**Background**

We supply toys to discount chains, which renegotiate prices with us every year. Children want to copy the robot vacuum cleaner at home. We need a round floor-wiping toy robot that looks like one, drives about by itself and picks up dust with a cloth. It is a cheap product: part count, assembly time and bought content matter more than cleaning performance. We expect to sell 200,000 a year.

**Goals**

- Wipe a strip at least 190 mm wide on hard, dry floors, at 0.1 to 0.25 m/s.
- On meeting a wall or furniture, leave on a new heading within 10 s, without help.
- Run for at least 1 hour on a set of cells.
- Start and stop with one large control on top, worked by a child's finger with about 3 N.
- Let the user change the cloth by hand.

**Constraints**

- At most 255 mm across and 75 mm high, to pass under furniture and fit the shelf box.
- At most 550 g with cells.
- Electrical rating 4.5 V and 0.7 W, from replaceable household dry cells. No charger.
- A palm pressing on the top with 110 N must not break it or switch it on. The control must survive 50 N.
- Toy safety to EN 71-1 and IEC 62115. The cells may be reached only with a tool, and the fastener must stay with its cover. A reversed cell or a jammed drive must not cause overheating.
- Indoor use on level floors, away from stairs. Lint and hair are normal.
- The cloth must keep touching the floor as it wears or is replaced by a slightly thicker one.

---

**1. What the toy has to push**

The pieces add up to about 465 g with alkaline cells; 365 g was the planning figure. At 465 g the weight is 4.6 N. I place the drive ahead of the centre and the cells behind it, so about half the weight, some 2 N, rests on the driven tyres. Cloth and idlers drag with an estimated 0.2 N, or 0.24 N in a turn. The hard cases are a wall, a jammed wheel, a 110 N palm and a 50 N finger.

**2. One motor that also steers**

Two motors with a bumper switch and a controller would steer well, but they add a motor, sensors and a circuit to a cheap toy. I use one motor and a turret that swivels by itself.

A vertical drive shaft turns a horizontal axle through a 1 to 1 mitre pair in the turret. The tyres' pull F also twists the turret, with the tyre radius of 14 mm as its arm. The tyres resist with half the track, 13 mm. One tyre must then carry F/2 × (1 + 14/13) = 1.04 F, slightly more than the whole pull.

- On open floor that tyre grips and the toy runs in a wide arc.
- At a wall it slips and the turret swivels to a new heading.
- I keep half the track below the tyre radius, with a 26 mm track and 28 mm tyres, so that the turret should not stick at a wall; that is to be tested.

The weaker tyre may carry only 0.67 N (estimate). At a friction of 0.6 it holds 0.40 N. I count on 0.3 N of drag until tests.

**3. Motor and gearing**

The motor is a 130-size brushed can, about 3,700 rpm at 0.59 mN·m. One crown stage of 52:10 would give 0.59 × 5.2 / 14 = 0.22 N at the tyres before losses, no more than the drag in a turn, and about 1 m/s. A second stage of 64:10 brings the ratio to 33.3.

| At the drive shaft | Torque |
|---|---|
| Rated: 0.59 × 33.3 × 0.72 | 14 mN·m |
| Open floor: 0.24 N × 14 mm | 3.4 mN·m |
| Tyres slipping at friction 0.6: 1.2 N × 14 mm | 17 mN·m |
| Stall, through cells and fuse | 61 mN·m |

At about 130 rpm the toy runs at 0.19 m/s. The 2 mm ends of the drive shaft see 16 × 61 / (π × 2³) = 39 MPa at stall, low for C45 steel.

**4. A turret that swivels freely and stays upright**

The turret turns on a 7 mm hollow journal in a sleeve of the gearbox. The sleeve's end carries the weight at a mean radius of about 4.4 mm, so friction is near 2 N × 0.2 × 4.4 mm = 1.8 mN·m. The journal's bore runs 16.75 mm along the 3 mm drive shaft, which keeps the turret upright. A snap collar holds it when the toy is lifted. The drive's bearings are plain; so far only the gears are greased. The motor stays on the base, so no wire crosses a joint.

**5. A cloth that never lifts the wheels**

A cloth fixed under the base would lift the tyres when thick and lose the floor when thin. I hang it on a loose ring plate with 2 mm of float upward and 1.5 mm down. Plate and cloth weigh about 36 g and press with 0.35 N. The cloth is a polyester nonwoven ring, 174 mm inside and 216 mm outside, caught on six hook patches and peeled off by hand. The plate's rim stands 1.2 mm above the floor and guards the cloth's edge.

**6. Body, palm and finger**

Base, shell, lid, panel and button are ABS with main walls of 1.4 to 1.7 mm, which keeps the mass down. Two hollow pillars, their middles 0.3 mm under the lid, stand one on each side of the button and take part of a palm's load past the switch. Once the base gives 2 mm it lands on the cloth plate, which spares the wheels. Before that, a palm right over the turret can put 55 N on each tyre. Axle ends of 2 mm would then see 32 × 55 × 6.1 / (π × 2³) = 427 MPa and might bend. They are 2.5 mm thick: 427 × (2/2.5)³ = 219 MPa, below the yield of normalised C45, about 340 MPa. A palm to one side loads one tyre more, and 55 × 340 / 219 = 85 N on it would reach that yield. Whether the tilting base lands on its plate first is to be worked out; if not, the ends must be thicker.

The button works a latching switch with a 2.5 mm stroke. At its end the button's stem lands on the switch's case, and a rib backs the board there. The button stands 1 mm above the panel, so a palm over it can push it 1 + 0.8 = 1.8 mm and latch the switch. Its top must sink below the panel, to a depth found by test with a soft palm and a child's finger.

**7. Cells and circuit**

AAA cells would also last an hour. AA cells last longer and the disc has room for them. Three lie side by side between stamped contacts. The slots' lips stand about 0.5 mm beyond the contact dimples, so a reversed cell's flat end cannot reach its dimple and the circuit stays open.

A captive M3 screw closes the door. It leaves its nut after 3.4 mm, and its thread meets the door only after 4.4 mm.

The board is to carry a resettable fuse, not in the model yet, that holds 0.125 A and surely trips at 0.29 A. A stalled motor draws 4.5 V / 11.2 Ω = 0.40 A from new cells. Tired cells may not trip the fuse; up to 0.29² × 8.2 = 0.69 W then heats the motor, whose temperature must be measured in a long jam. Battery and motor plugs are of different series, so they cannot be swapped. The leads run through two clips on the base.

**8. Making, at 200,000 a year**

- Body pieces, wheels and idler hoods: injection-moulded ABS, with draft and near-even walls. Hooks and door tabs are arranged to need no side cores.
- Gearbox, its cover, pinion, shaft gear, shaft bevel, idlers and collar: moulded acetal. Turret, its cover, compound gear and axle bevel: moulded nylon. The running pairs are mostly of unlike plastics. Gates stay off rubbing faces.
- Tyres: moulded TPE, stretched over a bead.
- Drive shaft and axle: cold-headed C45 with shoulders, so every gear pressed on them has a stop; knurled only under pressed pieces.
- Contacts: stamped steel, nickel plated. Springs: coiled. Cloth: die-cut.
- Bought: motor, switch, connectors, capacitor, pins, screws, nut, hook tape and cells.

**9. Assembly and service**

1. Fit nut, contacts, idlers, hoods and cloth plate to the base.
2. Pass the drive shaft with its bevel up through the turret, add the gearbox and snap on the collar.
3. Fit motor and gears, grease the gears as they go in and close the gearbox.
4. Lay the finished axle in the turret and screw on its cover. The axle comes last so that an anvil can back the shaft while its gear is pressed on.
5. Screw drive unit and board to the base; connect the leads.
6. Stake the panel to the lid with the button between them, snap the lid into the shell and close the body with six screws from below.
7. Fit cells, door, hook patches and cloth.

With the cloth off, holes in the cloth plate let a driver reach the body screws. Changing cells needs only the door screw.

**10. Check against the brief**

| Target | Verdict |
|---|---|
| Strip of 190 mm | Met: 216 mm |
| 0.1 to 0.25 m/s | To be tested; estimate 0.19 m/s, or 0.14 m/s with the greater reduction |
| New heading within 10 s | Not met at a grippy wall with tired cells, where it can stall; elsewhere to be tested, estimate 3 to 5 s; 1.4 times as long, 4 to 7 s, with the greater reduction |
| 1 hour | To be tested; about 0.06 A running suggests ten hours or more |
| Control at 3 N | To be tested with the switch |
| Cloth changed by hand | Met: hook patches |
| 255 × 75 mm | Met: 230 × 65 mm |
| 550 g | To be weighed; estimate 465 g |
| 4.5 V, 0.7 W | Voltage met; estimate 4.5 × 0.12 = 0.54 W at rated load, but about 0.9 W for a second at a wall, above the rating; the greater reduction brings that to about 0.7 W, but a grippy wall then still takes about 0.9 W; the buyer must say whether the rating covers such peaks, or the tyres must grip less |
| Palm 110 N | Not met over the button; elsewhere to be tested, estimate 0.8 mm at the button, against more than 1.5 mm to latch |
| Finger 50 N | To be tested; the stem lands on the switch's case |
| Tool and captive fastener | Met: M3 screw, its 3 mm thread kept by a 2.5 mm hole in the door |
| Reversed cell, jammed drive | Lips drawn, fuse to be added before release; to be tested |
| EN 71-1, IEC 62115 | To be tested |
| Cloth wear and thickness | Met from about 4 mm of cloth, where the plate meets the base, down to 0.8 mm, where its rim meets the floor |
| Lint and hair | To be tested; the mitre gears are boxed in, but hair can wind round the axle, which is cleared by taking off the turret cover's two screws |
| Low cost | Not costed; pieces, moulds and assembly are still to be priced |

Weak spots:

- Above about 0.3 N of drag, as with a wet cloth on a slippery floor, the toy can run in tight circles. If dry floors drag as much, the cloth plate must get lighter.
- At a friction of 1.4 the tyres need 2.8 N × 14 mm = 39 mN·m to slip. With tired cells and a dry journal it can stall at a grippy wall. The drive needs 1.4 times the reduction: slipping then loads the motor as 39 / 1.4 = 28 mN·m does now, and the toy still runs at 0.19 / 1.4 = 0.14 m/s. It drops under 0.1 m/s once the three cells together sink to about 4.5 × 0.1 / 0.14 = 3.2 V, and a jam loads the gears with 61 × 1.4 = 85 mN·m. Tests must show that the speed lasts the hour, that the gears stand a jam, that tired cells manage the slipping and that open floors give a friction of 0.6. First the gears have to be laid out anew: a second stage of 90:10 would do, but its gear is 90 × 0.5 = 45 mm across, and the gearbox has room for 34 mm.
- It has no protection against falling down stairs, and it is not made to be stepped on.

The model that follows still has the raised button and the ratio of 33.3, and no fuse yet. All three hold up its release.

design.py (build123d, millimetres) builds the pieces and their assembly, and ends with product, the parts list, where each made piece names the folder of its shop programs. Its other words: bodies: what moves as one, the first standing still; joins: how the copies of a body hold; joints: a tree, each at 0 in the pose drawn; holds_by: the pair that keeps a setting, or hand, or load; lifted: off the floor for this move; stops: copies that meet at the end of a range; couples: gears, screws, belts and cables; followers: pushed along until they touch; rolls: how it runs on the floor; cables: drawn only; order: each copy with the way it comes from, and how far; show: about six seconds of the product at work; set: formed after fitting; along: threaded on before the wire is fixed; yearly: how many are made in a year; spec: the ratings, loads, sizes and flows of such a product; turn: leaves its place by turning; drives: what moves each axis. Part 1 of 2:

FILE: design.py
"""Round floor-wiping toy robot: one motor, a bump-and-go turret, three AA cells and a nonwoven cloth on a floating plate."""
import functools
import math
from collections import namedtuple

from build123d import *


# Mouldings in general
WALL = 1.6
RIB = 1.0
DRAFT = 1.0
FINE_DRAFT = 0.6  # ribs, posts and bores
PLAY = 0.2  # running clearance in moulded parts
LEAD_IN = 0.3
INSIDE_R = 0.6  # inside corners
CORNER_R, ROOT_R = WALL / 2, WALL / 4  # where wall meets wall; at the roots of ribs
SCREW_D, SCREW_L, SCREW_HEAD_D = 2.6, 8, 4.9  # thread-forming pan head
WASHER_HEAD_D, WASHER_HEAD_T = 8, 0.6  # the same screw with a washer head
PILOT_D, CLEAR_D, BOSS_D, HEAD_ROOM_D = 2.1, 2.9, 5.5, 5.8
SPIGOT = 1.2  # a boss enters its socket this far

# Shell
BODY_R = 115
SEAM_Z, SHOULDER_Z, RIM_Z = 10, 47.5, 54  # heights
SHELL_WALL = 1.7
BAND_R, OPENING_R = 103.5, 97.5
BAND_STEP, SHOULDER_R = 1.2, 1.2
FRONT_LAND, REAR_LAND = (19, 22), (23, 27)  # width at the outer edge and at the band
LAND_ROOT_R, LAND_FLANK = 4, 12
NOSE_LEAN, NOSE_ARC = 14, 40  # the front land's end leans back
LEDGE_Z, LEDGE_R = 48, 94.5  # the lid's seat
POST_R, POST_COUNT, POST_Z = 104.5, 6, 40

# Lid
LID_R = OPENING_R - 0.3
CREST_Y, CREST_Z, DOME_R = -45, 61, 1600  # heights
LIP_R, LIP_Z, LIP_RUN, LIP_FALL = 96, RIM_Z - 0.2, 3.6, 3.4
CRESCENT_ARC, SCALLOP_ARC = 178, 46  # the stretches of skirt under the crescent and under each side's scallops
LAST_RIDGE = 0.5  # its height above the flat crescent
RIDGE_BLEND = 0.7  # how far the round behind a ridge reaches to each side
SKIN = 1.7  # the underside is the top face, this much lower
# One row for each station along the U: where its four ridges lie, how deep the flutes are hollowed, how far the middle ridges rise.
FLUTES = [
    ((0, -70.5), (0, -74), (0, -77.5), (0, -81), 0.55, 1),
    ((14, -68.5), (15.5, -71.5), (17, -74.5), (18.5, -78), 0.55, 1),
    ((28, -61.5), (30.5, -64), (33, -66.5), (36, -70), 0.6, 1),
    ((39, -50), (42.5, -52.5), (46.5, -55), (51, -58), 0.7, 1),
    ((47, -36), (52, -38), (57.5, -41), (63.5, -44), 0.8, 1),
    ((52.5, -17), (59.5, -20), (67, -24), (73, -30), 1, 1),
    ((55, 3), (64.5, -1), (74, -8), (80.5, -18), 1.3, 0.9),
    ((56, 25), (68.5, 20), (79.5, 7), (87, -9), 1.9, 0.7),
    ((58.5, 47), (73.5, 38), (85, 19), (93, -3.5), 2.5, 0.4),
    ((65.5, 67), (80.5, 50), (91, 26), (99, 0), 3, 0.1),
    ((77, 84), (88, 57), (99, 30), (110, 3), 3.1, 0),
]
HOOK_COUNT, HOOK_ANGLE, HOOK_W, HOOK_T, BARB, CATCH_Z = 6, 30, 10, 1.3, 0.8, 37
BARB_Z = CATCH_Z - 0.25
LID_GATE, LID_GATE_D = (0, 28), 2.6  # a pip under the panel carries the gate
SHUT_DRAFT = 3  # where steel shuts on steel

# Panel and button
PANEL_R, PANEL_SPAN, PANEL_Z = 29, 70, 64
SURROUND = 2.8
FOOT_CHAMFER = 0.4  # leads the panel into the lid's pocket and clears its rounded corner
DISH_D, DISH_DEPTH = 38, 0.8
BUTTON_D, BUTTON_Z, BEZEL_D = 22.6, 65, 25
BUTTON_TRAVEL, BUTTON_LATCH = 2.5, 1.5  # the switch's full stroke, and where it rests when on
FLANGE_D, FLANGE_T, FLANGE_SPARE = 26, 1.2, 0.6  # the spare room lets the button reach a switch that sits low
FLANGE_ROOT_R = 0.5  # lies within the lead-in of the panel's collar
COLLAR_Z = RIM_Z + FLANGE_SPARE + BUTTON_TRAVEL + FLANGE_T
STEM_W, STEM_T, STEM_NOTCH = 8.5, 1.1, 4.6  # cross-shaped stem that keys the button
STAKES = [(x, y) for x in (-19, 19) for y in (14, 80)]
STAKE_D, STAKE_HEAD_D, STAKE_HEAD_H = 2.4, 4.4, 1.0

# Cloth and its floating plate
CLOTH_T, CLOTH_R0, CLOTH_R1 = 2, 87, 108
PLATE_T, PLATE_R0, PLATE_R1 = WALL, CLOTH_R0 - 0.5, CLOTH_R1 + 2.6
PLATE_Z = CLOTH_T + PLATE_T
PLATE_RISE, PLATE_DROP = 2, 1.5  # its float from where a new cloth holds it
GUARD_Z = 1.2  # the rim round the cloth's edge ends this far above the floor
GUIDE_R, GUIDE_ANGLES, GUIDE_PLAY, GUIDE_Z = 91, (30, 150, 270), 0.8, SEAM_Z
PATCH_L, PATCH_W, PATCH_T, PATCH_R, PATCH_COUNT, PATCH_ANGLE = 36, 11, 0.4, 100.5, 6, 90  # the first lies dead ahead

# Base and door
BASE_R, BASE_Z, FLOOR_T = BODY_R - 0.4, PLATE_Z + PLATE_RISE, 1.4
FLOOR_Z, FLOOR_ROOT_R = BASE_Z + FLOOR_T, FLOOR_T / 2
PEDESTAL_D = 8.8
RIB_Z, GUSSET_R, GUSSET_Z = FLOOR_Z + 4, 72, FLOOR_Z + 8  # the floor's ribs rise toward the pedestals
RIB_SWINGS = (0, 1, -1, 0, 0, 0)  # degrees about their pedestals: the two front ribs leave room for the rounds between them and the turret's well
PILLAR_X, PILLAR_D, PILLAR_WALL, PILLAR_GAP = 37, 10, 1.2, 0.3  # under the lid, on both sides of the button
CELL_D, CELL_L, CELL_PITCH, CELL_Z = 14.3, 50.3, 15, FLOOR_Z + 7.5  # IEC LR6 (AA), 14.5 x 50.5 at most
BAY_Y, BAY_W, BAY_ROOF_Z, CRADLE_Y = -22, 46, CELL_Z + 7.7, 12
CONTACT_T, CONTACT_H, END_CONTACT_W = 0.4, 14.6, 11
DIMPLE_D, DIMPLE_H = 2.4, 1
TAG_W, TAG_BEND, TAG_HOLE_D, TAG_HOLE_AT = 3, 0.4, 1.2, 4  # a tag passes the bay's roof and is bent over
END_TAG_L, BRIDGE_TAG_L = 5.6, 2.4  # beyond the bend
CONTACT_TOP = BAY_ROOF_Z - CELL_Z
TAG_KNEE = CONTACT_TOP + WALL - TAG_BEND
TAG_ARC = math.pi / 2 * (TAG_BEND + CONTACT_T / 2)
SPRING_D, SPRING_WIRE, SPRING_COILS, SPRING_FITTED, SPRING_FREE = 5.5, 0.5, 4, 6, 9.5
BAY_L = CELL_L + SPRING_FITTED + DIMPLE_H + 2 * CONTACT_T
DOOR_W, DOOR_Y0, DOOR_Y1, DOOR_GAP = 50, -53, 15, 0.25
DOOR_GATE_Y, DOOR_RELIEF_L, DOOR_RELIEF = (DOOR_Y0 + DOOR_Y1) / 2, 7, 0.4  # the recess is relieved opposite the door's gate
DOOR_TAB_X, DOOR_TAB_W, DOOR_TAB_L = 14, 8, 2.5
DOOR_SCREW_Y, DOOR_EAR_D, DOOR_CUP_D, DOOR_SEAT_Z = -58.5, 9.4, 6.4, BASE_Z + 2.6
DOOR_SCREW_D, DOOR_SCREW_L, DOOR_SCREW_HEAD, DOOR_SCREW_CLEAR_D = 3, 10, (5.6, 2.4), 3.4  # captive M3 pan head
WAIST_D, WAIST_L, CAPTIVE_D = 2, 6, 2.5  # it leaves its nut after 3.4, and its thread meets the door after 4.4
NUT_AF, NUT_H, NUT_BOSS_D = 5.5, 2.4, 9.4  # ISO 4032 M3
NUT_Z = DOOR_SEAT_Z + DOOR_SCREW_L - 1 - NUT_H
IDLER_X, IDLER_Y, IDLER_D, IDLER_W, IDLER_PIN_L = 60, -40, 20, 7, 14
IDLER_Z, IDLER_SEAT_D, IDLER_SEAT_L = IDLER_D / 2, 2.1, IDLER_PIN_L + 0.3
SADDLE_W, SADDLE_GAP = 4.4, IDLER_W + 0.6  # the saddles guide the idler's hub, and keep its rim off the slot's walls
IDLER_SLOT = (SADDLE_GAP + 1.6, IDLER_D + 3)
HOOD_POST_X, HOOD_POST_Z = (IDLER_PIN_L + BOSS_D) / 2 + PLAY, FLOOR_Z + 7  # the hood's posts are also the pin's end stops
WIRE_D = 1.2
MOTOR_CLIP, BATTERY_CLIP = (-50, 14), (40, -20)

# Drive
TURRET_Y, TURRET_D, WELL_D, WELL_Z = 52, 44, 46, 26
SHAFT_D, SHANK_D, GRIP = 2, 3, 0.02  # the shafts' ends and their middles; a bore is this much under its shaft, and the knurl bites into it
PRESS_D, RUN_D = SHAFT_D - GRIP, SHAFT_D + PLAY
AXLE_D = 2.5  # the axle's ends are thicker than the drive shaft's: they bear a palm over the turret
SEATED = 0.05  # a crown or bevel gear meshes at full depth against the face that its teeth push it to
MODULE, SHIFT, BACKLASH, PRESSURE_ANGLE = 0.5, 0.3, 0.1, 20
GAP_ROUND = MODULE / 2  # the gap between two spur teeth ends in a full round, at least this deep
PINION_TEETH, COMPOUND_TEETH, GEAR_TEETH = 10, 52, 64
PINION_L, HUB_D, CROWN_T, CROWN_FACE, GEAR_W, TOOTH_LEAD = 5, 4.8, 1.2, 2.2, 3, 0.6
PINION_R = MODULE * PINION_TEETH / 2
CROWN_BACK = PINION_R + MODULE * (SHIFT + 1.25)  # from a pinion's axis to the roots of its crown gear
CROWN_R = MODULE * COMPOUND_TEETH / 2 - 0.15  # the inner end of its teeth
CROWN_DISC_R = CROWN_R + CROWN_FACE + PLAY
COMPOUND_X = -MODULE * (PINION_TEETH + GEAR_TEETH) / 2
BEVEL_MODULE, BEVEL_TEETH = 0.8, 12  # a mitre pair, 1 to 1
BEVEL_R = BEVEL_MODULE * BEVEL_TEETH / 2
BEVEL_FRONT, BEVEL_BACK = 3, 6  # these and the next are measured from where the two axes cross
BEVEL_NOSE, BEVEL_STOP, BEVEL_HUB = -2, 5.4, 8.5  # the axle bevel's nose and its back; the end of the shaft bevel's hub
THRUST_D = 4.2  # the axle's flange behind its bevel: it bears on the turret, and keeps the bevel's gate 0.6 off it
GATE_PIP_R, GATE_PIP_D = 5.5, 1.6  # carries the shaft gear's gate, clear of the cover's bearing
TYRE_D, TYRE_W, TYRE_T, TYRE_STRETCH, TYRE_EDGE_R = 28, 3, 2, 0.6, 1
TRACK = 26  # wide enough for the tyres to hold the heading; half of it stays under the tyre's radius, or the turret sticks at a wall
BEAD_W, BEAD_H = 1.6, 0.6
AXLE_Z = TYRE_D / 2
WHEEL_X, WHEEL_L, WHEEL_BORE_L = 8, 7, 6  # inner face and length of a wheel's hub; its bore is blind
TREAD_MID = TRACK / 2 - WHEEL_X
AXLE_END = WHEEL_X + WHEEL_BORE_L
WHEEL_SLOTS = [(side * TRACK / 2, 0) for side in (-1, 1)]
WHEEL_SLOT, WHEEL_SLOT_R = (TYRE_W + 1.4, TYRE_D - 4), 2
CHEEK_X0, CHEEK_X1, CHAMBER_Y = BEVEL_BACK + PLAY / 2, WHEEL_X - 0.3, 7.2  # the walls that bear the axle
TURRET_Z0, TURRET_Z1, TURRET_SCREW_Y, TURRET_POST_Z = 3.2, 30.5, 13, 19
JOURNAL_D, JOURNAL_Z, SLEEVE_D = 7, 39.3, 10.2  # slim, so that the turret swivels freely under the tyres' pull
GROOVE_D, GROOVE_Z, RING_D, RING_T = 5.8, 36.6, 10, 1.2
GROOVE_W, SLEEVE_Z = RING_T + PLAY, GROOVE_Z - 0.3
DECK_Z, DECK_R, DECK_ROOT_R = TURRET_Z1 + 1.5, WELL_D / 2, 0.5
MOUNT_R, MOUNT_ANGLES, EAR_RIB_W, EAR_RIB_H = 38, (0, 140, 220), 1.3, 3.6
MOTOR_Z, MOTOR_X = 37.5, -41.8  # the gearbox parts at the motor's axis
MOTOR_D, MOTOR_FLATS, MOTOR_L, MOTOR_BOSS_D, MOTOR_BOSS_L, MOTOR_TAIL_L, MOTOR_SHAFT_L = 20.4, 15.4, 25.1, 6.15, 1.6, 2.1, 11.8  # 130-size can
MOTOR_TAG_Y, MOTOR_TAG_Z, MOTOR_TAG_L, MOTOR_HOLES = 7.6, 1.7, 4, 12.4
MOTOR_TAGS = [(MOTOR_TAG_Z, MOTOR_TAG_Y), (-MOTOR_TAG_Z, -MOTOR_TAG_Y)]
BOX_R, TROUGH_Y, BOX_ROOF_Z = MODULE * GEAR_TEETH / 2 + 1.2, MOTOR_D / 2 + 0.6, 48.4  # inside of the gearbox
BOX_POST_Z = MOTOR_Z + 3.4
VENT, VENTS = (2, 9), [(MOTOR_X - 5 - 5 * k, 0) for k in range(4)]
BOX_END_X = MOTOR_X - MOTOR_L - PLAY
BOX_SCREWS = [(-8, BOX_R + 5.5), (MOTOR_X - MOTOR_L / 2, -TROUGH_Y - 5.5)]
GEAR_Z0, GEAR_Z1 = JOURNAL_Z + PLAY, 46.8  # ends of the shaft gear's hub
SHAFT_GEAR_Z = MOTOR_Z + CROWN_BACK + CROWN_T + 0.8
PIN_Z, PIN_L = 34.5, 14
# Each shaft's end, two shoulders and other end, for the axle also its flange, and the knurls: along z for the drive shaft, along x for the axle
SHAFT_STEPS = (AXLE_Z + BEVEL_FRONT + PLAY, AXLE_Z + BEVEL_HUB, GEAR_Z0, BOX_ROOF_Z + WALL - 0.4)
SHAFT_KNURLS = [(SHAFT_STEPS[0] + 0.5, SHAFT_STEPS[1] - 0.5), (GEAR_Z0 + 0.5, GEAR_Z1 - 0.5)]
AXLE_STEPS = (-AXLE_END, PLAY - CHEEK_X0, BEVEL_BACK, AXLE_END, BEVEL_STOP)
AXLE_KNURLS = [(0.5 - AXLE_END, -WHEEL_X - 0.5), (BEVEL_NOSE + 0.5, BEVEL_STOP - 1), (WHEEL_X + 0.5, AXLE_END - 0.5)]

# Board and switch
BOARD_L, BOARD_W, BOARD_T, BOARD_Y, BOARD_Z, BOARD_HOLE_X = 48, 24, 1.6, -3, 34.4, 19.5
BOARD_TOP = BOARD_Z + BOARD_T
SWITCH_W, SWITCH_H, PLUNGER_H = 8.5, 8.5, 5
SWITCH_PINS, SWITCH_HOLE_D = [(x, y) for y in (2.7, -2.7) for x in (-2.5, 0, 2.5)], 0.9
STEM_Z, STEM_FOOT_Z = BOARD_TOP + SWITCH_H + PLUNGER_H, BOARD_TOP + SWITCH_H + BUTTON_TRAVEL
SOCKET_X, SOCKET_Y = 10.5, -10
# Two-pole connectors of two series, so that the battery's and the motor's leads cannot be swapped
Series = namedtuple("Series", "pitch hole_d length width height mated_height")
BATTERY_JST = Series(2.5, 1, 7.4, 5.75, 7, 9.8)  # JST XH
MOTOR_JST = Series(2, 0.75, 5.9, 4.5, 6, 8)  # JST PH
SOCKET_WALL, SOCKET_FLOOR, SOCKET_BODY = 0.5, 1.5, [(0, -0.55)]  # the housing stands off its row of pins

UP = (Align.CENTER, Align.CENTER, Align.MIN)


def lean(height, draft=DRAFT):
    return abs(height) * math.tan(math.radians(draft))


def polar(radius, angle):
    return radius * math.cos(math.radians(angle)), radius * math.sin(math.radians(angle))


# Places that several pieces share
POSTS = [polar(POST_R, k * 360 / POST_COUNT) for k in range(POST_COUNT)]
MOUNTS = [polar(MOUNT_R, angle) for angle in MOUNT_ANGLES]
BASE_MOUNTS = [(x, y + TURRET_Y) for x, y in MOUNTS]
TURRET_SCREWS = [(0, -TURRET_SCREW_Y), (0, TURRET_SCREW_Y)]
BOARD_SCREWS = [(-BOARD_HOLE_X, 0), (BOARD_HOLE_X, 0)]
BATTERY_SOCKET, MOTOR_SOCKET = (SOCKET_X, SOCKET_Y), (-SOCKET_X, SOCKET_Y)
BOARD_CORNER = 2
IDLERS = [(-IDLER_X, IDLER_Y), (IDLER_X, IDLER_Y)]
HOOD_SCREWS = [(-HOOD_POST_X, 0), (HOOD_POST_X, 0)]
HOOD_POSTS = [(x + u, y) for x, y in IDLERS for u, _ in HOOD_SCREWS]
GUIDES = [polar(GUIDE_R, angle) for angle in GUIDE_ANGLES]
PILLARS = [(-PILLAR_X, 0), (PILLAR_X, 0)]
DOOR_TABS = (-DOOR_TAB_X, DOOR_TAB_X)
TAB_WINDOW, TAB_WINDOWS = (DOOR_TAB_W + 1, 8.4), [(x, DOOR_Y1 - 1.4) for x in DOOR_TABS]
BRIDGE_DIMPLES = [(-CELL_PITCH / 2, 0), (CELL_PITCH / 2, 0)]
TAG_SLOTS = [(side * x, BAY_Y + side * (BAY_L / 2 - 0.5)) for side in (1, -1) for x in (CELL_PITCH, -CELL_PITCH / 2)]


def outline(*corners, plane=Plane.XZ):
    """A closed outline; on the XZ plane its corners are (radius, height), ready to revolve."""
    with BuildSketch(plane) as sketch:
        with BuildLine():
            Polyline(*corners, close=True)
        make_face()
    return sketch.sketch


def peg(d, root, tip, at=((0, 0),), draft=FINE_DRAFT, mode=Mode.ADD):
    """Upright round bosses or cored holes, d across at the height tip and drafted wider toward the height root."""
    wide = d / 2 + lean(tip - root, draft)
    with Locations(*[(x, y, min(root, tip)) for x, y in at]):
        if not draft:
            Cylinder(d / 2, abs(tip - root), align=UP, mode=mode)
        else:
            Cone(*((wide, d / 2) if root < tip else (d / 2, wide)), abs(tip - root), align=UP, mode=mode)


def bore(d, mouth, end, at=((0, 0),), both=False):
    """Straight pin holes with a lead-in at the mouth, or at both ends."""
    peg(d, mouth, end, at, draft=0, mode=Mode.SUBTRACT)
    for a, b in ((mouth, end), (end, mouth))[:1 + both]:
        peg(d, a, a + math.copysign(LEAD_IN, b - a), at, draft=45, mode=Mode.SUBTRACT)


def pilot(mouth, end, at):
    """Cored holes for thread-forming screws, of the pilot's size halfway down the thread."""
    way = math.copysign(1, end - mouth)
    peg(PILOT_D - 2 * lean(abs(end - mouth) - SCREW_L / 2, FINE_DRAFT), mouth, end, at, mode=Mode.SUBTRACT)
    peg(PILOT_D, mouth, mouth + way * LEAD_IN, at, draft=45, mode=Mode.SUBTRACT)


def screw_socket(underside, post_end, at):
    """Hollows a pedestal: the screw goes in from the underside, and a post is centred in its top."""
    peg(HEAD_ROOM_D, underside, post_end - WALL, at, mode=Mode.SUBTRACT)
    peg(CLEAR_D, post_end - WALL, post_end, at, draft=0, mode=Mode.SUBTRACT)
    bore(BOSS_D + PLAY, post_end + SPIGOT, post_end, at)


def block(length, width, root, tip, at=((0, 0),), corner=0.0, draft=FINE_DRAFT, mode=Mode.ADD):
    """Upright rectangular ribs or pockets, length x width at the height root and drafted narrower toward the height tip."""
    with BuildSketch(Plane.XY.offset(root)) as sketch:
        with Locations(*at):
            Rectangle(length, width)
        if corner:
            fillet(sketch.vertices(), corner)
    extrude(sketch.sketch, amount=tip - root, taper=draft, mode=mode)


def cross_hole(d, x0, x1, y, z):
    """A bearing seat that lies along x."""
    with Locations(((x0 + x1) / 2, y, z)):
        Cylinder(d / 2, abs(x1 - x0), rotation=(0, 90, 0), mode=Mode.SUBTRACT)


def inside_corners(part, low, high=None):
    """The sharp inside corners of a solid that lie at the height low, or between the heights low and high."""
    faces = {}
    for face in part.faces():
        for edge in face.edges():
            faces.setdefault(edge, []).append(face)
    corners = ShapeList()
    for edge in part.edges():
        if len(faces[edge]) == 2 and all(low - 0.01 < (edge @ t).Z < (high or low) + 0.01 for t in (0, 0.5, 1)):
            first, second = (face.normal_at(edge @ 0.5) for face in faces[edge])
            if first.get_angle(second) > 60 and part.is_inside(edge @ 0.5 + (first - second) * 0.05):
                corners.append(edge)
    return corners


def fingers(section, width, top, bottom):
    """What is left of a ring of that section at the lid's hooks."""
    with BuildPart() as part:
        revolve(section, Axis.Z)
        with BuildSketch(Plane.XY.offset(top)):
            with PolarLocations(LID_R, HOOK_COUNT, HOOK_ANGLE):
                Rectangle(20, width)
        extrude(amount=bottom - top, taper=SHUT_DRAFT, mode=Mode.INTERSECT)
    return part.part


# ---------------------------------------------------------------- the outside

def bevel_sketch(grow=0.0):
    """The two stretches of bevel between the front and rear lands, in plan."""
    with BuildSketch(Plane.XY.offset(RIM_Z)) as plan:
        Circle(BODY_R + 10)
        Circle(BAND_R + grow, mode=Mode.SUBTRACT)
        for way, (outer, inner) in ((1, FRONT_LAND), (-1, REAR_LAND)):
            half = lambda y: inner / 2 + grow + (outer - inner) / 2 * (y - BAND_R) / (BODY_R - BAND_R)
            near, far = BAND_R - 10, BODY_R + 15
            corners = [(half(near), near), (half(far), far), (-half(far), far), (-half(near), near)]
            Polygon(*[(way * x, way * y) for x, y in corners], align=None, mode=Mode.SUBTRACT)
        fillet([v for v in plan.vertices() if math.hypot(v.X, v.Y) < BODY_R], LAND_ROOT_R - grow)
    return plan.sketch


def shell_form(inset=0.0):
    """The drum with its bevels and lands; with an inset, the room inside it."""
    foot, top = BODY_R - inset, RIM_Z - inset
    slope = (RIM_Z - BAND_STEP - SHOULDER_Z) / (BODY_R - lean(SHOULDER_Z - SEAM_Z) - BAND_R)
    bevel_z = lambda r: RIM_Z - BAND_STEP - inset * math.hypot(1, slope) - slope * (r - BAND_R)
    with BuildPart() as bevels:
        extrude(bevel_sketch(-inset), amount=SHOULDER_Z - RIM_Z - 6, taper=LAND_FLANK)
        near, far = BAND_R - 4, BODY_R + 2
        revolve(outline((near, bevel_z(near)), (far, bevel_z(far)), (far, RIM_Z + 5), (near, RIM_Z + 5)), Axis.Z, mode=Mode.INTERSECT)
    with BuildPart() as form:
        revolve(outline((0, SEAM_Z), (foot, SEAM_Z), (foot - lean(top - SEAM_Z), top), (0, top)), Axis.Z)
        add(bevels.part, mode=Mode.SUBTRACT)
        upper = form.edges().filter_by_position(Axis.Z, SEAM_Z + 30, RIM_Z)
        fillet([e for e in upper if math.hypot(e.center().X, e.center().Y) > foot - 1], INSIDE_R if inset else SHOULDER_R)
        # the end of the front land
        with BuildSketch(Plane.XZ.rotated((0, 0, 90 - NOSE_ARC / 2))) as nose:
            corner = foot - lean(top - SHOULDER_Z + 2, NOSE_LEAN)
            Polygon((foot, SHOULDER_Z - 2), (BODY_R + 2, SHOULDER_Z - 2), (BODY_R + 2, top + 2), (corner - 3, top + 2), (corner - 3, top + 0.2), (corner, top - 0.1), align=None)
            fillet(nose.vertices().sort_by_distance((corner, top))[0], INSIDE_R if inset else SHOULDER_R)
        revolve(axis=Axis.Z, revolution_arc=NOSE_ARC, mode=Mode.SUBTRACT)
    return form.part


@functools.cache
def make_shell():
    inner_r = OPENING_R + WALL + 0.1
    with BuildPart() as shell:
        add(shell_form())
        add(shell_form(SHELL_WALL), mode=Mode.SUBTRACT)
        # inner wall with the ledge that the lid sits on
        revolve(outline((LEDGE_R, LEDGE_Z - WALL), (inner_r, LEDGE_Z - WALL), (inner_r + 0.1, RIM_Z - 1), (LEDGE_R, RIM_Z - 1)), Axis.Z)
        revolve(outline((0, LEDGE_Z), (OPENING_R - 0.1, LEDGE_Z), (OPENING_R, RIM_Z - LEAD_IN), (OPENING_R + LEAD_IN, RIM_Z), (0, RIM_Z)), Axis.Z, mode=Mode.SUBTRACT)
        # a notch in the ledge and a catch under it for each hook of the lid
        add(fingers(outline((LEDGE_R - 1, CATCH_Z), (OPENING_R, CATCH_Z), (OPENING_R - 0.1, LEDGE_Z), (LEDGE_R - 1, LEDGE_Z)), HOOK_W + 1, LEDGE_Z, CATCH_Z), mode=Mode.SUBTRACT)
        add(fingers(outline((OPENING_R, CATCH_Z), (inner_r - 0.1, CATCH_Z), (inner_r, LEDGE_Z - WALL), (inner_r, LEDGE_Z), (OPENING_R - 0.1, LEDGE_Z)), HOOK_W + 3, LEDGE_Z, CATCH_Z))
        # screw posts
        with BuildPart():
            peg(BOSS_D, RIM_Z, POST_Z, POSTS)
            add(shell_form(SHELL_WALL / 2), mode=Mode.INTERSECT)
        pilot(POST_Z, RIM_Z - BAND_STEP - 2, POSTS)
    return shell.part


def dome_z(x, y):
    return CREST_Z - DOME_R + math.sqrt(DOME_R ** 2 - x ** 2 - (y - CREST_Y) ** 2)


def flute_section(row, side, drop):
    """Across the three flutes and the flat crescent at one station, closed overhead."""
    *plan, hollow, rise = row
    foot = RIM_Z + LAST_RIDGE
    step = (dome_z(*plan[0]) - foot) / 3
    heights = (3 * step, 2 * step * rise, step * rise, 0)
    ridges = [Vector(side * x, y, foot + h - drop) for (x, y), h in zip(plan, heights)]
    on_flute = lambda k, t: ridges[k] + (ridges[k + 1] - ridges[k]) * t - Vector(0, 0, 4 * hollow * t * (1 - t))
    start = on_flute(0, -0.15)
    away = Vector(ridges[3].X - ridges[2].X, ridges[3].Y - ridges[2].Y, 0).normalized()
    toe = ridges[3] + (away * 0.7 - Vector(0, 0, 1)) * LAST_RIDGE
    end = toe + away * 25
    corners = [ridges[3], toe, end, Vector(end.X, end.Y, BUTTON_Z), Vector(start.X, start.Y, BUTTON_Z), start]
    arcs = [Edge.make_three_point_arc(a, on_flute(k, 0.5), ridges[k + 1]) for k, a in enumerate((start, *ridges[1:3]))]
    if drop:  # the underside is rounded behind the two middle ridges
        ends = [RIDGE_BLEND / arc.length for arc in arcs]
        first, second, third = (arc.trim(end * (k > 0), 1 - end * (k < 2)) for k, (arc, end) in enumerate(zip(arcs, ends)))
        arcs = [first, Edge.make_bezier(first @ 1, ridges[1], second @ 0), second, Edge.make_bezier(second @ 1, ridges[2], third @ 0), third]
    return Wire(arcs + [Edge.make_line(a, b) for a, b in zip(corners, corners[1:])])


def skirt_r(z):
    """The inside of the lid's skirt at that height."""
    return LID_R - WALL - lean(z - LEDGE_Z)


def skirt_cove(z, radius, middle, arc, slope=0.0):
    """Rounds the corner where the lid's underside meets its skirt at the height z, over an arc about the angle middle; the underside falls inward by slope."""
    fall = math.atan(slope)
    half = math.pi / 4 - fall / 2
    leg, top = radius / math.tan(half), RIM_Z + 1
    corner, foot, toe = (skirt_r(z), z), (skirt_r(z - leg), z - leg), (skirt_r(z) - leg * math.cos(fall), z - leg * math.sin(fall))
    with BuildPart() as cove:
        with BuildSketch(Plane.XZ.rotated((0, 0, middle - arc / 2))):
            with BuildLine():
                Bezier(toe, corner, foot, weights=[1, math.sin(half), 1])
                Polyline(foot, (LID_R, foot[1]), (LID_R, top), (toe[0] - lean(top - toe[1], 30), top), toe)
            make_face()
        revolve(axis=Axis.Z, revolution_arc=arc)
    return cove.part


def lid_form(inside=False):
    """The lid as a solid: dome, flutes, crescent and the panel's pocket; or the room under it, with rounded corners."""
    drop, inset = (SKIN, WALL) if inside else (0, 0)
    stations = [(row, -1) for row in FLUTES[:0:-1]] + [(row, 1) for row in FLUTES]
    reach, rim = LID_R + 2, LID_R - inset
    with BuildPart() as pocket:
        with BuildSketch(Plane.XY.offset(RIM_Z - inset)):
            with Locations((0, PANEL_SPAN / 2)):
                SlotCenterToCenter(PANEL_SPAN, 2 * (PANEL_R + PLAY + inset), rotation=90)
        extrude(amount=BUTTON_Z - RIM_Z, taper=-DRAFT)
        fillet(pocket.edges().group_by(Axis.Z)[0], INSIDE_R + inset)
    with BuildPart() as form:
        with BuildSketch(Plane.YZ):
            with BuildLine():
                far = reach - CREST_Y + 5
                crest, edge = (CREST_Y, CREST_Z - drop), (CREST_Y + far, dome_z(0, CREST_Y + far) - drop)
                RadiusArc(crest, edge, DOME_R)
                Polyline(edge, (edge[0], LEDGE_Z - 1), (CREST_Y, LEDGE_Z - 1), crest)
            make_face()
        revolve(axis=Axis((0, CREST_Y, 0), (0, 0, 1)))
        peg(2 * reach, LEDGE_Z - 1, BUTTON_Z, draft=0, mode=Mode.INTERSECT)
        add(Solid.make_loft([flute_section(row, side, drop) for row, side in stations]), mode=Mode.SUBTRACT)
        # the lip that the flutes run out against
        lip_z = LIP_Z - drop
        revolve(outline((LIP_R - LIP_RUN, lip_z - LIP_FALL), (reach - 1, lip_z - LIP_FALL), (reach - 1, lip_z), (LIP_R, lip_z)), Axis.Z)
        revolve(outline((0, LEDGE_Z), (rim, LEDGE_Z), (rim - lean(BUTTON_Z - LEDGE_Z), BUTTON_Z), (0, BUTTON_Z)), Axis.Z, mode=Mode.INTERSECT)
        add(pocket.part, mode=Mode.SUBTRACT)
        if inside:
            # rounds under the dome, first round the pocket and then along the skirt; coves under the crescent and the scallops
            off_skirt = lambda edge: rim - math.hypot((edge @ 0.5).X, (edge @ 0.5).Y)
            fillet([e for e in form.faces().filter_by(GeomType.SPHERE)[0].edges() if abs((e @ 0.5).X) > PANEL_R / 2 and off_skirt(e) > 1], CORNER_R)
            fillet([e for e in form.edges() if (e @ 0.5).Y > PANEL_SPAN and (e @ 0.5).Z > LEDGE_Z + 1 and off_skirt(e) < 0.2], CORNER_R)
            add(skirt_cove(RIM_Z - SKIN, CORNER_R, 270, CRESCENT_ARC), mode=Mode.SUBTRACT)
            slope = LIP_FALL / LIP_RUN
            notch_z = lip_z - slope * (LIP_R - skirt_r(lip_z - slope * (LIP_R - skirt_r(lip_z))))
            for middle in (SCALLOP_ARC / 2 - 1, 181 - SCALLOP_ARC / 2):
                add(skirt_cove(notch_z, INSIDE_R, middle, SCALLOP_ARC, slope), mode=Mode.SUBTRACT)
    return form.part


def cross_sketch(z, grow=0.0):
    with BuildSketch(Plane.XY.offset(z)) as cross:
        Rectangle(STEM_W + grow, STEM_T + grow)
        Rectangle(STEM_T + grow, STEM_W + grow)
        fillet(cross.vertices().sort_by_distance((0, 0, 0))[:4], INSIDE_R - grow / 2)
    return cross.sketch


@functools.cache
def make_lid():
    face = LID_R + 0.1
    with BuildPart() as lid:
        add(lid_form())
        add(lid_form(inside=True), mode=Mode.SUBTRACT)
        # snap hooks, tapered from the skirt at their roots
        add(fingers(outline((LID_R - WALL, LEDGE_Z), (LID_R - HOOK_T, LEDGE_Z - 1), (face - HOOK_T + 0.1, BARB_Z - 3), (face - 0.2, BARB_Z - 3), (face + BARB, BARB_Z - 0.5),
                            (face + BARB, BARB_Z), (face, BARB_Z), (LID_R, LEDGE_Z)), HOOK_W, LEDGE_Z, BARB_Z - 3))
        peg(LID_GATE_D, RIM_Z, CREST_Z, [LID_GATE], draft=DRAFT)
        # holes for the panel's stakes and the button's stem
        peg(STAKE_D + PLAY, RIM_Z - WALL, RIM_Z, STAKES, draft=0, mode=Mode.SUBTRACT)
        extrude(cross_sketch(RIM_Z, 2 * PLAY), amount=-WALL, mode=Mode.SUBTRACT)
    return lid.part


def panel_form(inset=0.0):
    with BuildPart() as form:
        with BuildSketch(Plane.XY.offset(RIM_Z)):
            with Locations((0, PANEL_SPAN / 2)):
                SlotCenterToCenter(PANEL_SPAN, 2 * (PANEL_R - inset), rotation=90)
        extrude(amount=PANEL_Z - RIM_Z - inset, taper=DRAFT)
        chamfer(form.edges().group_by(Axis.Z)[-1], SURROUND - 0.6 * inset)
        fillet(form.edges().group_by(Axis.Z)[-1] + form.edges().group_by(Axis.Z)[-3], INSIDE_R if inset else 1)
    return form.part


@functools.cache
def make_panel(staked=True):
    dish_z, hole_r = PANEL_Z - DISH_DEPTH, BUTTON_D / 2 + PLAY
    under_lid = RIM_Z - WALL
    with BuildPart() as panel:
        add(panel_form())
        chamfer(panel.edges().group_by(Axis.Z)[0], FOOT_CHAMFER)
        add(panel_form(WALL), mode=Mode.SUBTRACT)
        # dish with a narrow bezel, and the collar that guides the button
        peg(DISH_D, PANEL_Z - WALL, dish_z - WALL, draft=45)
        peg(DISH_D - 1, PANEL_Z, dish_z, draft=30, mode=Mode.SUBTRACT)
        peg(BEZEL_D - 0.6, dish_z, dish_z + 0.5, draft=30)
        peg(FLANGE_D - 0.4, dish_z - WALL, COLLAR_Z)
        peg(2 * hole_r, COLLAR_Z, PANEL_Z, mode=Mode.SUBTRACT)
        peg(2 * hole_r, COLLAR_Z, COLLAR_Z + LEAD_IN, draft=45, mode=Mode.SUBTRACT)
        # heat stakes, each with a shoulder of crossed ribs
        block(5, RIB, PANEL_Z - WALL, RIM_Z, STAKES)
        block(RIB, 5, PANEL_Z - WALL, RIM_Z, STAKES)
        peg(STAKE_D, PANEL_Z - WALL, under_lid, STAKES)
        if staked:
            peg(STAKE_HEAD_D, under_lid, under_lid - STAKE_HEAD_H, STAKES, draft=0)
        else:
            stud = STAKE_HEAD_H * (STAKE_HEAD_D / STAKE_D) ** 2
            peg(STAKE_D - 2 * lean(stud, FINE_DRAFT), under_lid, under_lid - stud, STAKES)
    return panel.part


@functools.cache
def make_button():
    foot, r = COLLAR_Z - FLANGE_T, BUTTON_D / 2
    roof = BUTTON_Z - WALL
    with BuildPart() as button:
        revolve(outline((0, foot), (FLANGE_D / 2, foot), (FLANGE_D / 2, COLLAR_Z), (r, COLLAR_Z), (r - lean(BUTTON_Z - COLLAR_Z, FINE_DRAFT), BUTTON_Z), (0, BUTTON_Z)), Axis.Z)
        fillet(button.edges().group_by(Axis.Z)[-1], 1)
        fillet(inside_corners(button.part, COLLAR_Z), FLANGE_ROOT_R)
        peg(BUTTON_D - 3, foot, roof, mode=Mode.SUBTRACT)
        fillet(button.edges().filter_by_position(Axis.Z, roof - 0.01, roof + 0.01), INSIDE_R)
        # the stem rests on the switch's plunger; at full stroke its four feet land on the switch's case
        extrude(cross_sketch(roof, 0.2), amount=STEM_FOOT_Z - roof, taper=FINE_DRAFT)
        fillet(inside_corners(button.part, roof), ROOT_R)
        block(STEM_NOTCH, STEM_NOTCH, STEM_FOOT_Z, STEM_Z, mode=Mode.SUBTRACT)
    return button.part


# ---------------------------------------------------------------- base, door and cloth

def door_sketch(z, grow=0.0):
    with BuildSketch(Plane.XY.offset(z)) as plan:
        with Locations((0, (DOOR_Y0 + DOOR_Y1) / 2)):
            RectangleRounded(DOOR_W + 2 * grow, DOOR_Y1 - DOOR_Y0 + 2 * grow, 1.5 + grow)
        with Locations((0, DOOR_SCREW_Y + 2)):
            SlotCenterToCenter(4, DOOR_EAR_D + 2 * grow, rotation=90)
    return plan.sketch


def idler_slot():
    """The opening that an idler stands in, up to its axis; the saddles reach into it."""
    with BuildPart() as slot:
        with BuildSketch(Plane.XY.offset(IDLER_Z)):
            Rectangle(*IDLER_SLOT)
            with GridLocations(SADDLE_GAP + SADDLE_W, 0, 2, 1):
                Rectangle(SADDLE_W, SADDLE_W, mode=Mode.SUBTRACT)
        extrude(amount=BASE_Z - IDLER_Z, taper=-DRAFT)
    return slot.part


@functools.cache
def make_base(staked=True):
    rim, lip = BASE_R, BODY_R - SHELL_WALL - PLAY
    roof = BAY_ROOF_Z + WALL
    bay, turret, door_screw, clips = [(0, BAY_Y)], [(0, TURRET_Y)], [(0, DOOR_SCREW_Y)], [MOTOR_CLIP, BATTERY_CLIP]
    mount_step, rib_start, rib_end = DECK_Z - SCREW_L - 1, DOOR_W / 2 + 1, POST_R - 3
    pillar_top, nut_top = dome_z(*PILLARS[0]) - SKIN - PILLAR_GAP, NUT_Z + NUT_H
    with BuildPart() as base:
        # flat floor with a sloping edge and the lip that centres the shell
        revolve(outline((0, BASE_Z), (rim - 3.2, BASE_Z), (rim, SEAM_Z - 1.4), (rim, SEAM_Z), (lip, SEAM_Z), (lip - 0.1, SEAM_Z + 3.4),
                        (lip - 0.5, SEAM_Z + 4), (lip - 1.3, SEAM_Z + 4), (lip - 1.4, FLOOR_Z + 0.9), (lip - 2.3, FLOOR_Z), (0, FLOOR_Z)), Axis.Z)
        # what stands on the floor, with rounded roots: pedestals for the shell's posts, stouter where the ribs meet them
        peg(PEDESTAL_D, FLOOR_Z, POST_Z + SPIGOT, POSTS)
        with PolarLocations(0, POST_COUNT):
            peg(PEDESTAL_D + 1, FLOOR_Z, GUSSET_Z + 1, [(-POST_R, 0)])
        # sleeves for the cloth plate's posts, the turret's well and the three posts of the drive unit
        peg(BOSS_D + GUIDE_PLAY + 2 * FLOOR_T, FLOOR_Z, GUIDE_Z, GUIDES)
        peg(WELL_D + 2 * FLOOR_T, FLOOR_Z, WELL_Z, turret)
        peg(PEDESTAL_D - 1, FLOOR_Z, mount_step, BASE_MOUNTS)
        peg(BOSS_D, mount_step, DECK_Z, BASE_MOUNTS)
        # a kerb round each idler, with saddles for its pin and two posts for its hood
        block(*[size + 2 * FLOOR_T for size in IDLER_SLOT], FLOOR_Z, IDLER_Z, IDLERS, corner=1.2)
        block(2 * HOOD_POST_X, SADDLE_W, FLOOR_Z, IDLER_Z, IDLERS)
        with Locations(*IDLERS), PolarLocations(0, 2):
            peg(BOSS_D, FLOOR_Z, HOOD_POST_Z, HOOD_SCREWS[:1])
        # pillars under the lid, and clips for the leads
        peg(PILLAR_D, FLOOR_Z, pillar_top, PILLARS, draft=DRAFT)
        block(7, WALL, FLOOR_Z, FLOOR_Z + 8, clips)
        # the battery bay over a raised frame for the door, and the boss of the door's screw
        extrude(door_sketch(FLOOR_Z, DOOR_GAP + WALL), amount=WALL)
        block(BAY_W + 2 * WALL + 0.3, BAY_L + 2 * WALL + 0.3, FLOOR_Z, roof, bay, corner=1.5)
        fillet(base.edges().filter_by_position(Axis.Z, roof - 0.01, roof + 0.01), 1)
        peg(DOOR_EAR_D + 2 * (DOOR_GAP + 1.3), FLOOR_Z, DOOR_SEAT_Z + 2 * WALL, door_screw)
        peg(NUT_BOSS_D, DOOR_SEAT_Z + WALL, nut_top, door_screw)
        block(3, 4, DOOR_SEAT_Z + WALL, nut_top, [(0, DOOR_SCREW_Y + NUT_BOSS_D / 2)])
        # ribs to the pedestals; a web ties the pillars to the bay that carries the board, so a load on the lid passes the switch by
        with BuildPart(mode=Mode.PRIVATE) as rib:
            block(POST_R, RIB + 0.2, BASE_Z, GUSSET_Z, [(POST_R / 2, 0)])
            extrude(outline((rib_start, FLOOR_Z), (rib_end, FLOOR_Z), (rib_end, GUSSET_Z), (GUSSET_R, RIB_Z), (rib_start, RIB_Z)), amount=RIB, both=True, mode=Mode.INTERSECT)
        with Locations(*[place * Rotation(0, 0, swing) * Location((-POST_R, 0)) for place, swing in zip(PolarLocations(POST_R, POST_COUNT), RIB_SWINGS)]):
            add(rib.part)
        block(2 * PILLAR_X, RIB + 0.4, FLOOR_Z, BAY_ROOF_Z)
        # posts for the board, with a rib between them that backs its switch
        peg(BOSS_D, roof, BOARD_Z, BOARD_SCREWS)
        block(2 * BOARD_HOLE_X, 1.4, roof, BOARD_Z, draft=DRAFT)
        # rounds: first the upright corners of ribs and webs, from the pillars forward and at the rear pedestals; then the roots at each level
        uprights = [e for e in inside_corners(base.part, FLOOR_Z, BOARD_Z) if abs((e @ 1).Z - (e @ 0).Z) > 1]
        fillet([e for e in uprights if (e @ 0.5).Y > -RIB or math.hypot((e @ 0.5).X, (e @ 0.5).Y) > POST_R - PEDESTAL_D], CORNER_R)
        fillet(inside_corners(base.part, FLOOR_Z), FLOOR_ROOT_R)
        fillet(inside_corners(base.part, FLOOR_Z + WALL), FLOOR_ROOT_R)
        fillet(inside_corners(base.part, roof), ROOT_R)
        fillet(inside_corners(base.part, mount_step), FLOOR_ROOT_R)

        # the hollows of pedestals, sleeves, well, posts and pillars
        screw_socket(BASE_Z, POST_Z, POSTS)
        bore(BOSS_D + GUIDE_PLAY, BASE_Z, GUIDE_Z, GUIDES)
        peg(WELL_D, BASE_Z, WELL_Z, turret, mode=Mode.SUBTRACT)
        peg(PEDESTAL_D - 1 - 2 * FLOOR_T, BASE_Z, mount_step - WALL, BASE_MOUNTS, mode=Mode.SUBTRACT)
        pilot(DECK_Z, mount_step, BASE_MOUNTS)
        peg(PILLAR_D - 2 * PILLAR_WALL, BASE_Z, pillar_top - WALL, PILLARS, draft=DRAFT, mode=Mode.SUBTRACT)
        # the idlers' slots, and the open seats of their pins
        for x, y in IDLERS:
            cross_hole(IDLER_SEAT_D, x - IDLER_SEAT_L / 2, x + IDLER_SEAT_L / 2, y, IDLER_Z)
        pilot(HOOD_POST_Z, FLOOR_Z - 0.2, HOOD_POSTS)
        with Locations(*IDLERS):
            add(idler_slot(), mode=Mode.SUBTRACT)

        # the door's recess
        extrude(door_sketch(BASE_Z, DOOR_GAP), amount=FLOOR_T, mode=Mode.SUBTRACT)
        block(2 * (DOOR_GAP + DOOR_RELIEF), DOOR_RELIEF_L, BASE_Z, FLOOR_Z, [(DOOR_W / 2, DOOR_GATE_Y)], corner=ROOT_R, draft=0, mode=Mode.SUBTRACT)
        peg(DOOR_EAR_D + 2 * DOOR_GAP, FLOOR_Z, DOOR_SEAT_Z + WALL, door_screw, draft=0, mode=Mode.SUBTRACT)
        # the door screw's nut lies on a web in a hexagonal pocket, whose rim is heat-staked over it
        peg(DOOR_CUP_D, DOOR_SEAT_Z + WALL, NUT_Z - WALL, door_screw, mode=Mode.SUBTRACT)
        bore(DOOR_SCREW_CLEAR_D, NUT_Z - WALL, NUT_Z, door_screw)
        with BuildSketch(Plane.XY.offset(NUT_Z)):
            with Locations(*door_screw):
                RegularPolygon(NUT_AF / 2 + 0.05, 6, major_radius=False)
        extrude(amount=NUT_H, mode=Mode.SUBTRACT)
        opening, rim_h = (4.4, 0.8) if staked else (6.6, 1.2)
        peg(NUT_BOSS_D, nut_top, nut_top + rim_h, door_screw, draft=0)
        peg(opening, nut_top, nut_top + rim_h, door_screw, draft=0, mode=Mode.SUBTRACT)
        block(*TAB_WINDOW, FLOOR_Z, FLOOR_Z + 3, TAB_WINDOWS, draft=0, mode=Mode.SUBTRACT)
        # the bay's room with its rounded corners, less the cradles for the cells
        with BuildPart(mode=Mode.SUBTRACT) as room:
            block(BAY_W + 0.3, BAY_L - 3.7, FLOOR_Z, BAY_ROOF_Z, bay)
            block(BAY_W + 1, RIB + 0.2, BAY_ROOF_Z, CELL_Z + 2.5, [(0, BAY_Y - CRADLE_Y), (0, BAY_Y + CRADLE_Y)], mode=Mode.SUBTRACT)
            fillet([e for e in room.edges() if max((e @ 0).Z, (e @ 1).Z) > BAY_ROOF_Z - 0.01], FLOOR_ROOT_R)
            with Locations(*[(k * CELL_PITCH, BAY_Y, CELL_Z) for k in (-1, 0, 1)]):
                Cylinder(CELL_D / 2 + PLAY, 3 * CRADLE_Y, rotation=(90, 0, 0))
        # T-slots for the contacts; their lips stand proud of the dimples, so a reversed cell makes no contact
        grow = 2 * lean(BAY_ROOF_Z - FLOOR_Z, FINE_DRAFT)
        for side in (1, -1):
            for x, width in ((CELL_PITCH, END_CONTACT_W), (-CELL_PITCH / 2, CELL_PITCH + END_CONTACT_W)):
                block(width + grow, 1 + grow / 2, FLOOR_Z, BAY_ROOF_Z, [(side * x, BAY_Y + side * (BAY_L / 2 - 0.5 + grow / 4))], mode=Mode.SUBTRACT)
                block(width - 2.4, 3, FLOOR_Z, BAY_ROOF_Z, [(side * x, BAY_Y + side * (BAY_L / 2 - 2))], mode=Mode.SUBTRACT)
        block(TAG_W + 0.6, 1, BAY_ROOF_Z, roof, TAG_SLOTS, draft=0, mode=Mode.SUBTRACT)
        block(TAG_W + 0.6, 1, roof - LEAD_IN, roof, TAG_SLOTS, draft=-45, mode=Mode.SUBTRACT)

        # pilots for the board's screws, and the clips' slits that pinch the leads
        pilot(BOARD_Z, roof, BOARD_SCREWS)
        block(WIRE_D - 0.05, 4, FLOOR_Z + 8, FLOOR_Z + 3, clips, mode=Mode.SUBTRACT)
    return base.part


@functools.cache
def make_battery_door():
    door_screw = [(0, DOOR_SCREW_Y)]
    riser, tab_z = DOOR_Y1 - 1.4, FLOOR_Z + 0.1
    with BuildPart() as door:
        extrude(door_sketch(BASE_Z), amount=FLOOR_T)
        # cup that sinks the screw's head; the screw's thread is driven through its roof once, which then keeps it by its waist
        peg(DOOR_EAR_D, FLOOR_Z, DOOR_SEAT_Z + WALL, door_screw, draft=0)
        peg(DOOR_CUP_D, BASE_Z, DOOR_SEAT_Z, door_screw, draft=0, mode=Mode.SUBTRACT)
        peg(CAPTIVE_D, DOOR_SEAT_Z, DOOR_SEAT_Z + WALL, door_screw, draft=0, mode=Mode.SUBTRACT)
        # tabs that hook over the floor
        for x in DOOR_TABS:
            tip = DOOR_Y1 + DOOR_TAB_L
            extrude(outline((riser, FLOOR_Z), (DOOR_Y1, FLOOR_Z), (DOOR_Y1, tab_z), (tip - 0.8, tab_z), (tip, tab_z + 0.4), (tip, tab_z + 1.4), (riser, tab_z + 1.4),
                            plane=Plane.YZ.offset(x)), amount=DOOR_TAB_W / 2, both=True)
    return door.part

@functools.cache
def make_cloth_plate():
    """A ring that hangs loose under the base and lays its whole weight on the cloth."""
    guard_r, post_top = CLOTH_R1 + 0.4, GUIDE_Z + PLATE_DROP
    with BuildPart() as plate:
        # its rim centres the cloth, guards the cloth's edge and rides up a step like a ski
        revolve(outline((PLATE_R0, CLOTH_T), (guard_r, CLOTH_T), (guard_r + 0.1, GUARD_Z), (guard_r + 0.7, GUARD_Z), (PLATE_R1, PLATE_Z - 1.2),
                        (PLATE_R1, PLATE_Z), (PLATE_R0, PLATE_Z)), Axis.Z)
        # pockets that sink the hook tape flush
        with BuildSketch(Plane.XY.offset(CLOTH_T)):
            with PolarLocations(PATCH_R, PATCH_COUNT, PATCH_ANGLE):
                RectangleRounded(PATCH_W + 0.6, PATCH_L + 0.6, 1.3)
        extrude(amount=PATCH_T, mode=Mode.SUBTRACT)
        # guide posts, and holes that let a driver reach the body's screws
        peg(BOSS_D, PLATE_Z, post_top, GUIDES)
        pilot(post_top, post_top - SCREW_L - 0.5, GUIDES)
        peg(HEAD_ROOM_D + GUIDE_PLAY, CLOTH_T, PLATE_Z, POSTS, draft=0, mode=Mode.SUBTRACT)
    return plate.part


def make_cloth():
    with BuildPart() as cloth:
        with BuildSketch():
            Circle(CLOTH_R1)
            Circle(CLOTH_R0, mode=Mode.SUBTRACT)
        extrude(amount=CLOTH_T)
    return cloth.part


def make_hook_patch():
    with BuildPart() as patch:
        block(PATCH_W, PATCH_L, 0, PATCH_T, corner=1, draft=0)
        hooks = [(x, y) for x in (-3, 0, 3) for y in range(-16, 17, 4)]  # mushroom hooks
        peg(0.5, 0, -0.4, hooks, draft=0)
        peg(1.2, -0.4, -0.7, hooks, draft=0)
    return patch.part


def contact(width, dimples, tag_l, bent):
    """A plate about the cells' axis with a dimple for each cell: it reaches a plus pole, or seats a spring."""
    with BuildPart() as plate:
        with BuildSketch() as blank:
            with Locations((0, CONTACT_TOP - CONTACT_H / 2)):
                RectangleRounded(width, CONTACT_H, 0.5)
            Rectangle(TAG_W, TAG_KNEE if bent else TAG_KNEE + TAG_ARC, align=(Align.CENTER, Align.MIN))
            fillet([v for v in blank.vertices() if abs(v.Y - CONTACT_TOP) < 0.01 and abs(v.X) < TAG_W], 0.3)
        extrude(amount=CONTACT_T)
        peg(DIMPLE_D, CONTACT_T, CONTACT_T + DIMPLE_H, dimples, draft=45)
        peg(DIMPLE_D, 0, DIMPLE_H, dimples, draft=45, mode=Mode.SUBTRACT)
        # the tag: straight as stamped, bent over the bay's wall once it is in; a long one has a hole for its lead
        leg = Plane((0, TAG_KNEE + TAG_ARC, 0))
        if bent:
            revolve(plate.faces().sort_by(Axis.Y)[-1], Axis((0, TAG_KNEE, -TAG_BEND), (-1, 0, 0)), 90)
            leg = Plane((0, TAG_KNEE + TAG_BEND, -TAG_BEND), x_dir=(1, 0, 0), z_dir=(0, 1, 0))
        with BuildSketch(leg) as tag:
            Rectangle(TAG_W, tag_l, align=(Align.CENTER, Align.MIN))
            fillet(tag.vertices().group_by(Axis.Y)[-1], 1)
            if tag_l > TAG_HOLE_AT:
                with Locations((0, TAG_HOLE_AT)):
                    Circle(TAG_HOLE_D / 2, mode=Mode.SUBTRACT)
        extrude(amount=CONTACT_T)
    return plate.part


def make_end_contact(bent=True):
    return contact(END_CONTACT_W, [(0, 0)], END_TAG_L, bent)


def make_bridge_contact(bent=True):
    return contact(CELL_PITCH + END_CONTACT_W, BRIDGE_DIMPLES, BRIDGE_TAG_L, bent)


def make_cell_spring():
    with BuildPart() as spring:
        Cylinder(SPRING_D / 2, SPRING_FITTED, align=UP)
        Cylinder(SPRING_D / 2 - SPRING_WIRE, SPRING_FITTED, align=UP, mode=Mode.SUBTRACT)
    return spring.part


def make_idler():
    r, half = IDLER_D / 2, IDLER_W / 2
    with BuildPart() as idler:
        with BuildSketch(Plane.XZ):
            with BuildLine():
                ThreePointArc((r - 0.6, -half), (r, 0), (r - 0.6, half))
                Polyline((r - 0.6, half), (r - 1.7, half), (r - 1.8, WALL / 2), (HUB_D / 2 + 0.1, WALL / 2), (HUB_D / 2, half), (0, half),
                         (0, -half), (HUB_D / 2, -half), (HUB_D / 2 + 0.1, -WALL / 2), (r - 1.8, -WALL / 2), (r - 1.7, -half), (r - 0.6, -half))
            make_face()
        revolve(axis=Axis.Z)
        fillet([e for e in idler.edges().filter_by(GeomType.CIRCLE) if abs(abs(e.center().Z) - WALL / 2) < 0.01], INSIDE_R)
        bore(RUN_D, -half, half, both=True)
    return idler.part


def hood_form(grow=0.0):
    """The round-topped room over an idler; grown by a wall, the hood round it."""
    width, length = (size + 2 * grow for size in IDLER_SLOT)
    with BuildPart() as form:
        with BuildSketch(Plane.YZ) as side:
            with Locations((0, IDLER_Z)):
                Trapezoid(length, length / 2, 90 - DRAFT, align=(Align.CENTER, Align.MIN))
            fillet(side.vertices().group_by(Axis.Y)[-1], length / 2 - 2)
        extrude(amount=width, both=True)
        block(width, length + 2, IDLER_Z, IDLER_Z + length, mode=Mode.INTERSECT)
    return form.part


@functools.cache
def make_idler_hood():
    """Screwed on from inside the body, it shuts the idler's pin into the base's saddles."""
    with BuildPart() as hood:
        add(hood_form(1.3))
        with BuildSketch(Plane.XY.offset(IDLER_Z)):
            SlotCenterToCenter(2 * HOOD_POST_X, PEDESTAL_D - 0.2)
        extrude(amount=HOOD_POST_Z + WALL - IDLER_Z, taper=DRAFT)
        add(hood_form(), mode=Mode.SUBTRACT)
        peg(BOSS_D + PLAY, IDLER_Z, HOOD_POST_Z, HOOD_SCREWS, draft=2, mode=Mode.SUBTRACT)
        peg(CLEAR_D, HOOD_POST_Z, HOOD_POST_Z + WALL, HOOD_SCREWS, draft=0, mode=Mode.SUBTRACT)
        cross_hole(IDLER_SEAT_D, -HOOD_POST_X, HOOD_POST_X, 0, IDLER_Z)
    return hood.part


# ---------------------------------------------------------------- gears and shafts

def involute(angle):
    return math.tan(angle) - angle


def half_tooth(teeth, shift, radius, backlash=0.0):
    """Half the angle that an involute tooth takes up at that radius, in radians."""
    pitch_r, pressure = MODULE * teeth / 2, math.radians(PRESSURE_ANGLE)
    thickness = MODULE * (math.pi / 2 + 2 * shift * math.tan(pressure)) - backlash
    return thickness / (2 * pitch_r) + involute(pressure) - involute(math.acos(min(pitch_r * math.cos(pressure) / radius, 1)))


def spur_sketch(teeth, shift, z, backlash=0.0, phase=0.0):
    pitch_r = MODULE * teeth / 2
    root, tip = pitch_r + MODULE * (shift - 1.25), pitch_r + MODULE * (shift + 1)
    base = pitch_r * math.cos(math.radians(PRESSURE_ANGLE))
    foot = max(base, root + GAP_ROUND)
    flank = (foot, (2 * foot + tip) / 3, tip)
    at = lambda k, side, r: polar(r, phase + k * 360 / teeth + side * math.degrees(half_tooth(teeth, shift, r, backlash)))
    with BuildSketch(Plane.XY.offset(z)) as wheel:
        with BuildLine():
            for k in range(teeth):
                ThreePointArc(*[at(k, -1, r) for r in flank])
                Line(at(k, -1, tip), at(k, 1, tip))
                ThreePointArc(*[at(k, 1, r) for r in flank[::-1]])
                ThreePointArc(at(k, 1, foot), polar(root, phase + (k + 0.5) * 360 / teeth), at(k + 1, -1, foot))
        make_face()
    return wheel.sketch


def crown_tooth():
    """One tooth of the compound gear's crown, along +x, over the motor's pinion."""
    base = PINION_R * math.cos(math.radians(PRESSURE_ANGLE))
    sections = []
    for r in (CROWN_R, CROWN_R + CROWN_FACE / 2, CROWN_R + CROWN_FACE):
        rolling, pitch = r * PINION_TEETH / COMPOUND_TEETH, 2 * math.pi * r / COMPOUND_TEETH
        slope = math.tan(math.acos(base / rolling))
        thick = pitch - 2 * rolling * half_tooth(PINION_TEETH, SHIFT, rolling) - BACKLASH
        tip = max(PINION_R + MODULE * (SHIFT - 1), rolling - (thick - 0.25) / (2 * slope))
        root = min(CROWN_BACK, rolling + (pitch - 0.25 - thick) / (2 * slope))
        side = [(thick / 2 + (h - rolling) * slope, MOTOR_Z + h) for h in (tip, root)]
        side.append((side[1][0], MOTOR_Z + CROWN_BACK + 0.3))
        sections.append(outline(*side, *[(-y, h) for y, h in side[::-1]], plane=Plane.YZ.offset(r)))
    with BuildPart() as tooth:
        loft(sections)
    return tooth.part


def tooth_lead(teeth, shift, face, way):
    """Chamfers the ends of spur teeth at the height face, so that they slide into mesh; way points into the gear."""
    tip = MODULE * (teeth / 2 + shift + 1)
    revolve(outline((tip - TOOTH_LEAD, face), (tip + 1, face), (tip + 1, face + way * (TOOTH_LEAD + 1))), Axis.Z, mode=Mode.SUBTRACT)


def bevel_section(z, phase):
    """The mitre gear's teeth, spherical involutes, cut square to its axis at z from the cones' apex."""
    pitch = math.pi / 4
    base = math.asin(math.sin(pitch) * math.cos(math.radians(PRESSURE_ANGLE)))
    root, tip = (pitch + math.atan(k * BEVEL_MODULE * math.sin(pitch) / BEVEL_R) for k in (-1.2, 0.9))
    unwound = lambda cone: math.acos(math.cos(cone) / math.cos(base)) / math.sin(base) - math.acos(math.tan(base) / math.tan(cone)) if cone > base else 0
    half = lambda cone: math.pi / 2 / BEVEL_TEETH - BACKLASH / 2 / BEVEL_R + unwound(pitch) - unwound(cone)
    at = lambda k, side, cone: polar(z * math.tan(cone), phase + k * 360 / BEVEL_TEETH + side * math.degrees(half(cone)))
    flank = (base, (base + tip) / 2, tip)
    with BuildSketch(Plane.XY.offset(z)) as section:
        with BuildLine():
            for k in range(BEVEL_TEETH):
                ThreePointArc(*[at(k, -1, cone) for cone in flank])
                Line(at(k, -1, tip), at(k, 1, tip))
                ThreePointArc(*[at(k, 1, cone) for cone in flank[::-1]])
                Polyline(at(k, 1, base), at(k, 1.08, root), at(k + 1, -1.08, root), at(k + 1, -1, base))
        make_face()
    return section.sketch


def bevel_wheel(phase, back):
    """A mitre gear about z with its apex at the origin: the teeth, between its front face and its back cone."""
    heel = 2 * BEVEL_R
    with BuildPart() as wheel:
        loft([bevel_section(z, phase) for z in (BEVEL_FRONT - 1, BEVEL_BACK + 1)], ruled=True)
        revolve(outline((0, BEVEL_FRONT), (heel - BEVEL_FRONT, BEVEL_FRONT), (heel - back, back), (0, back)), Axis.Z, mode=Mode.INTERSECT)
    return wheel.part
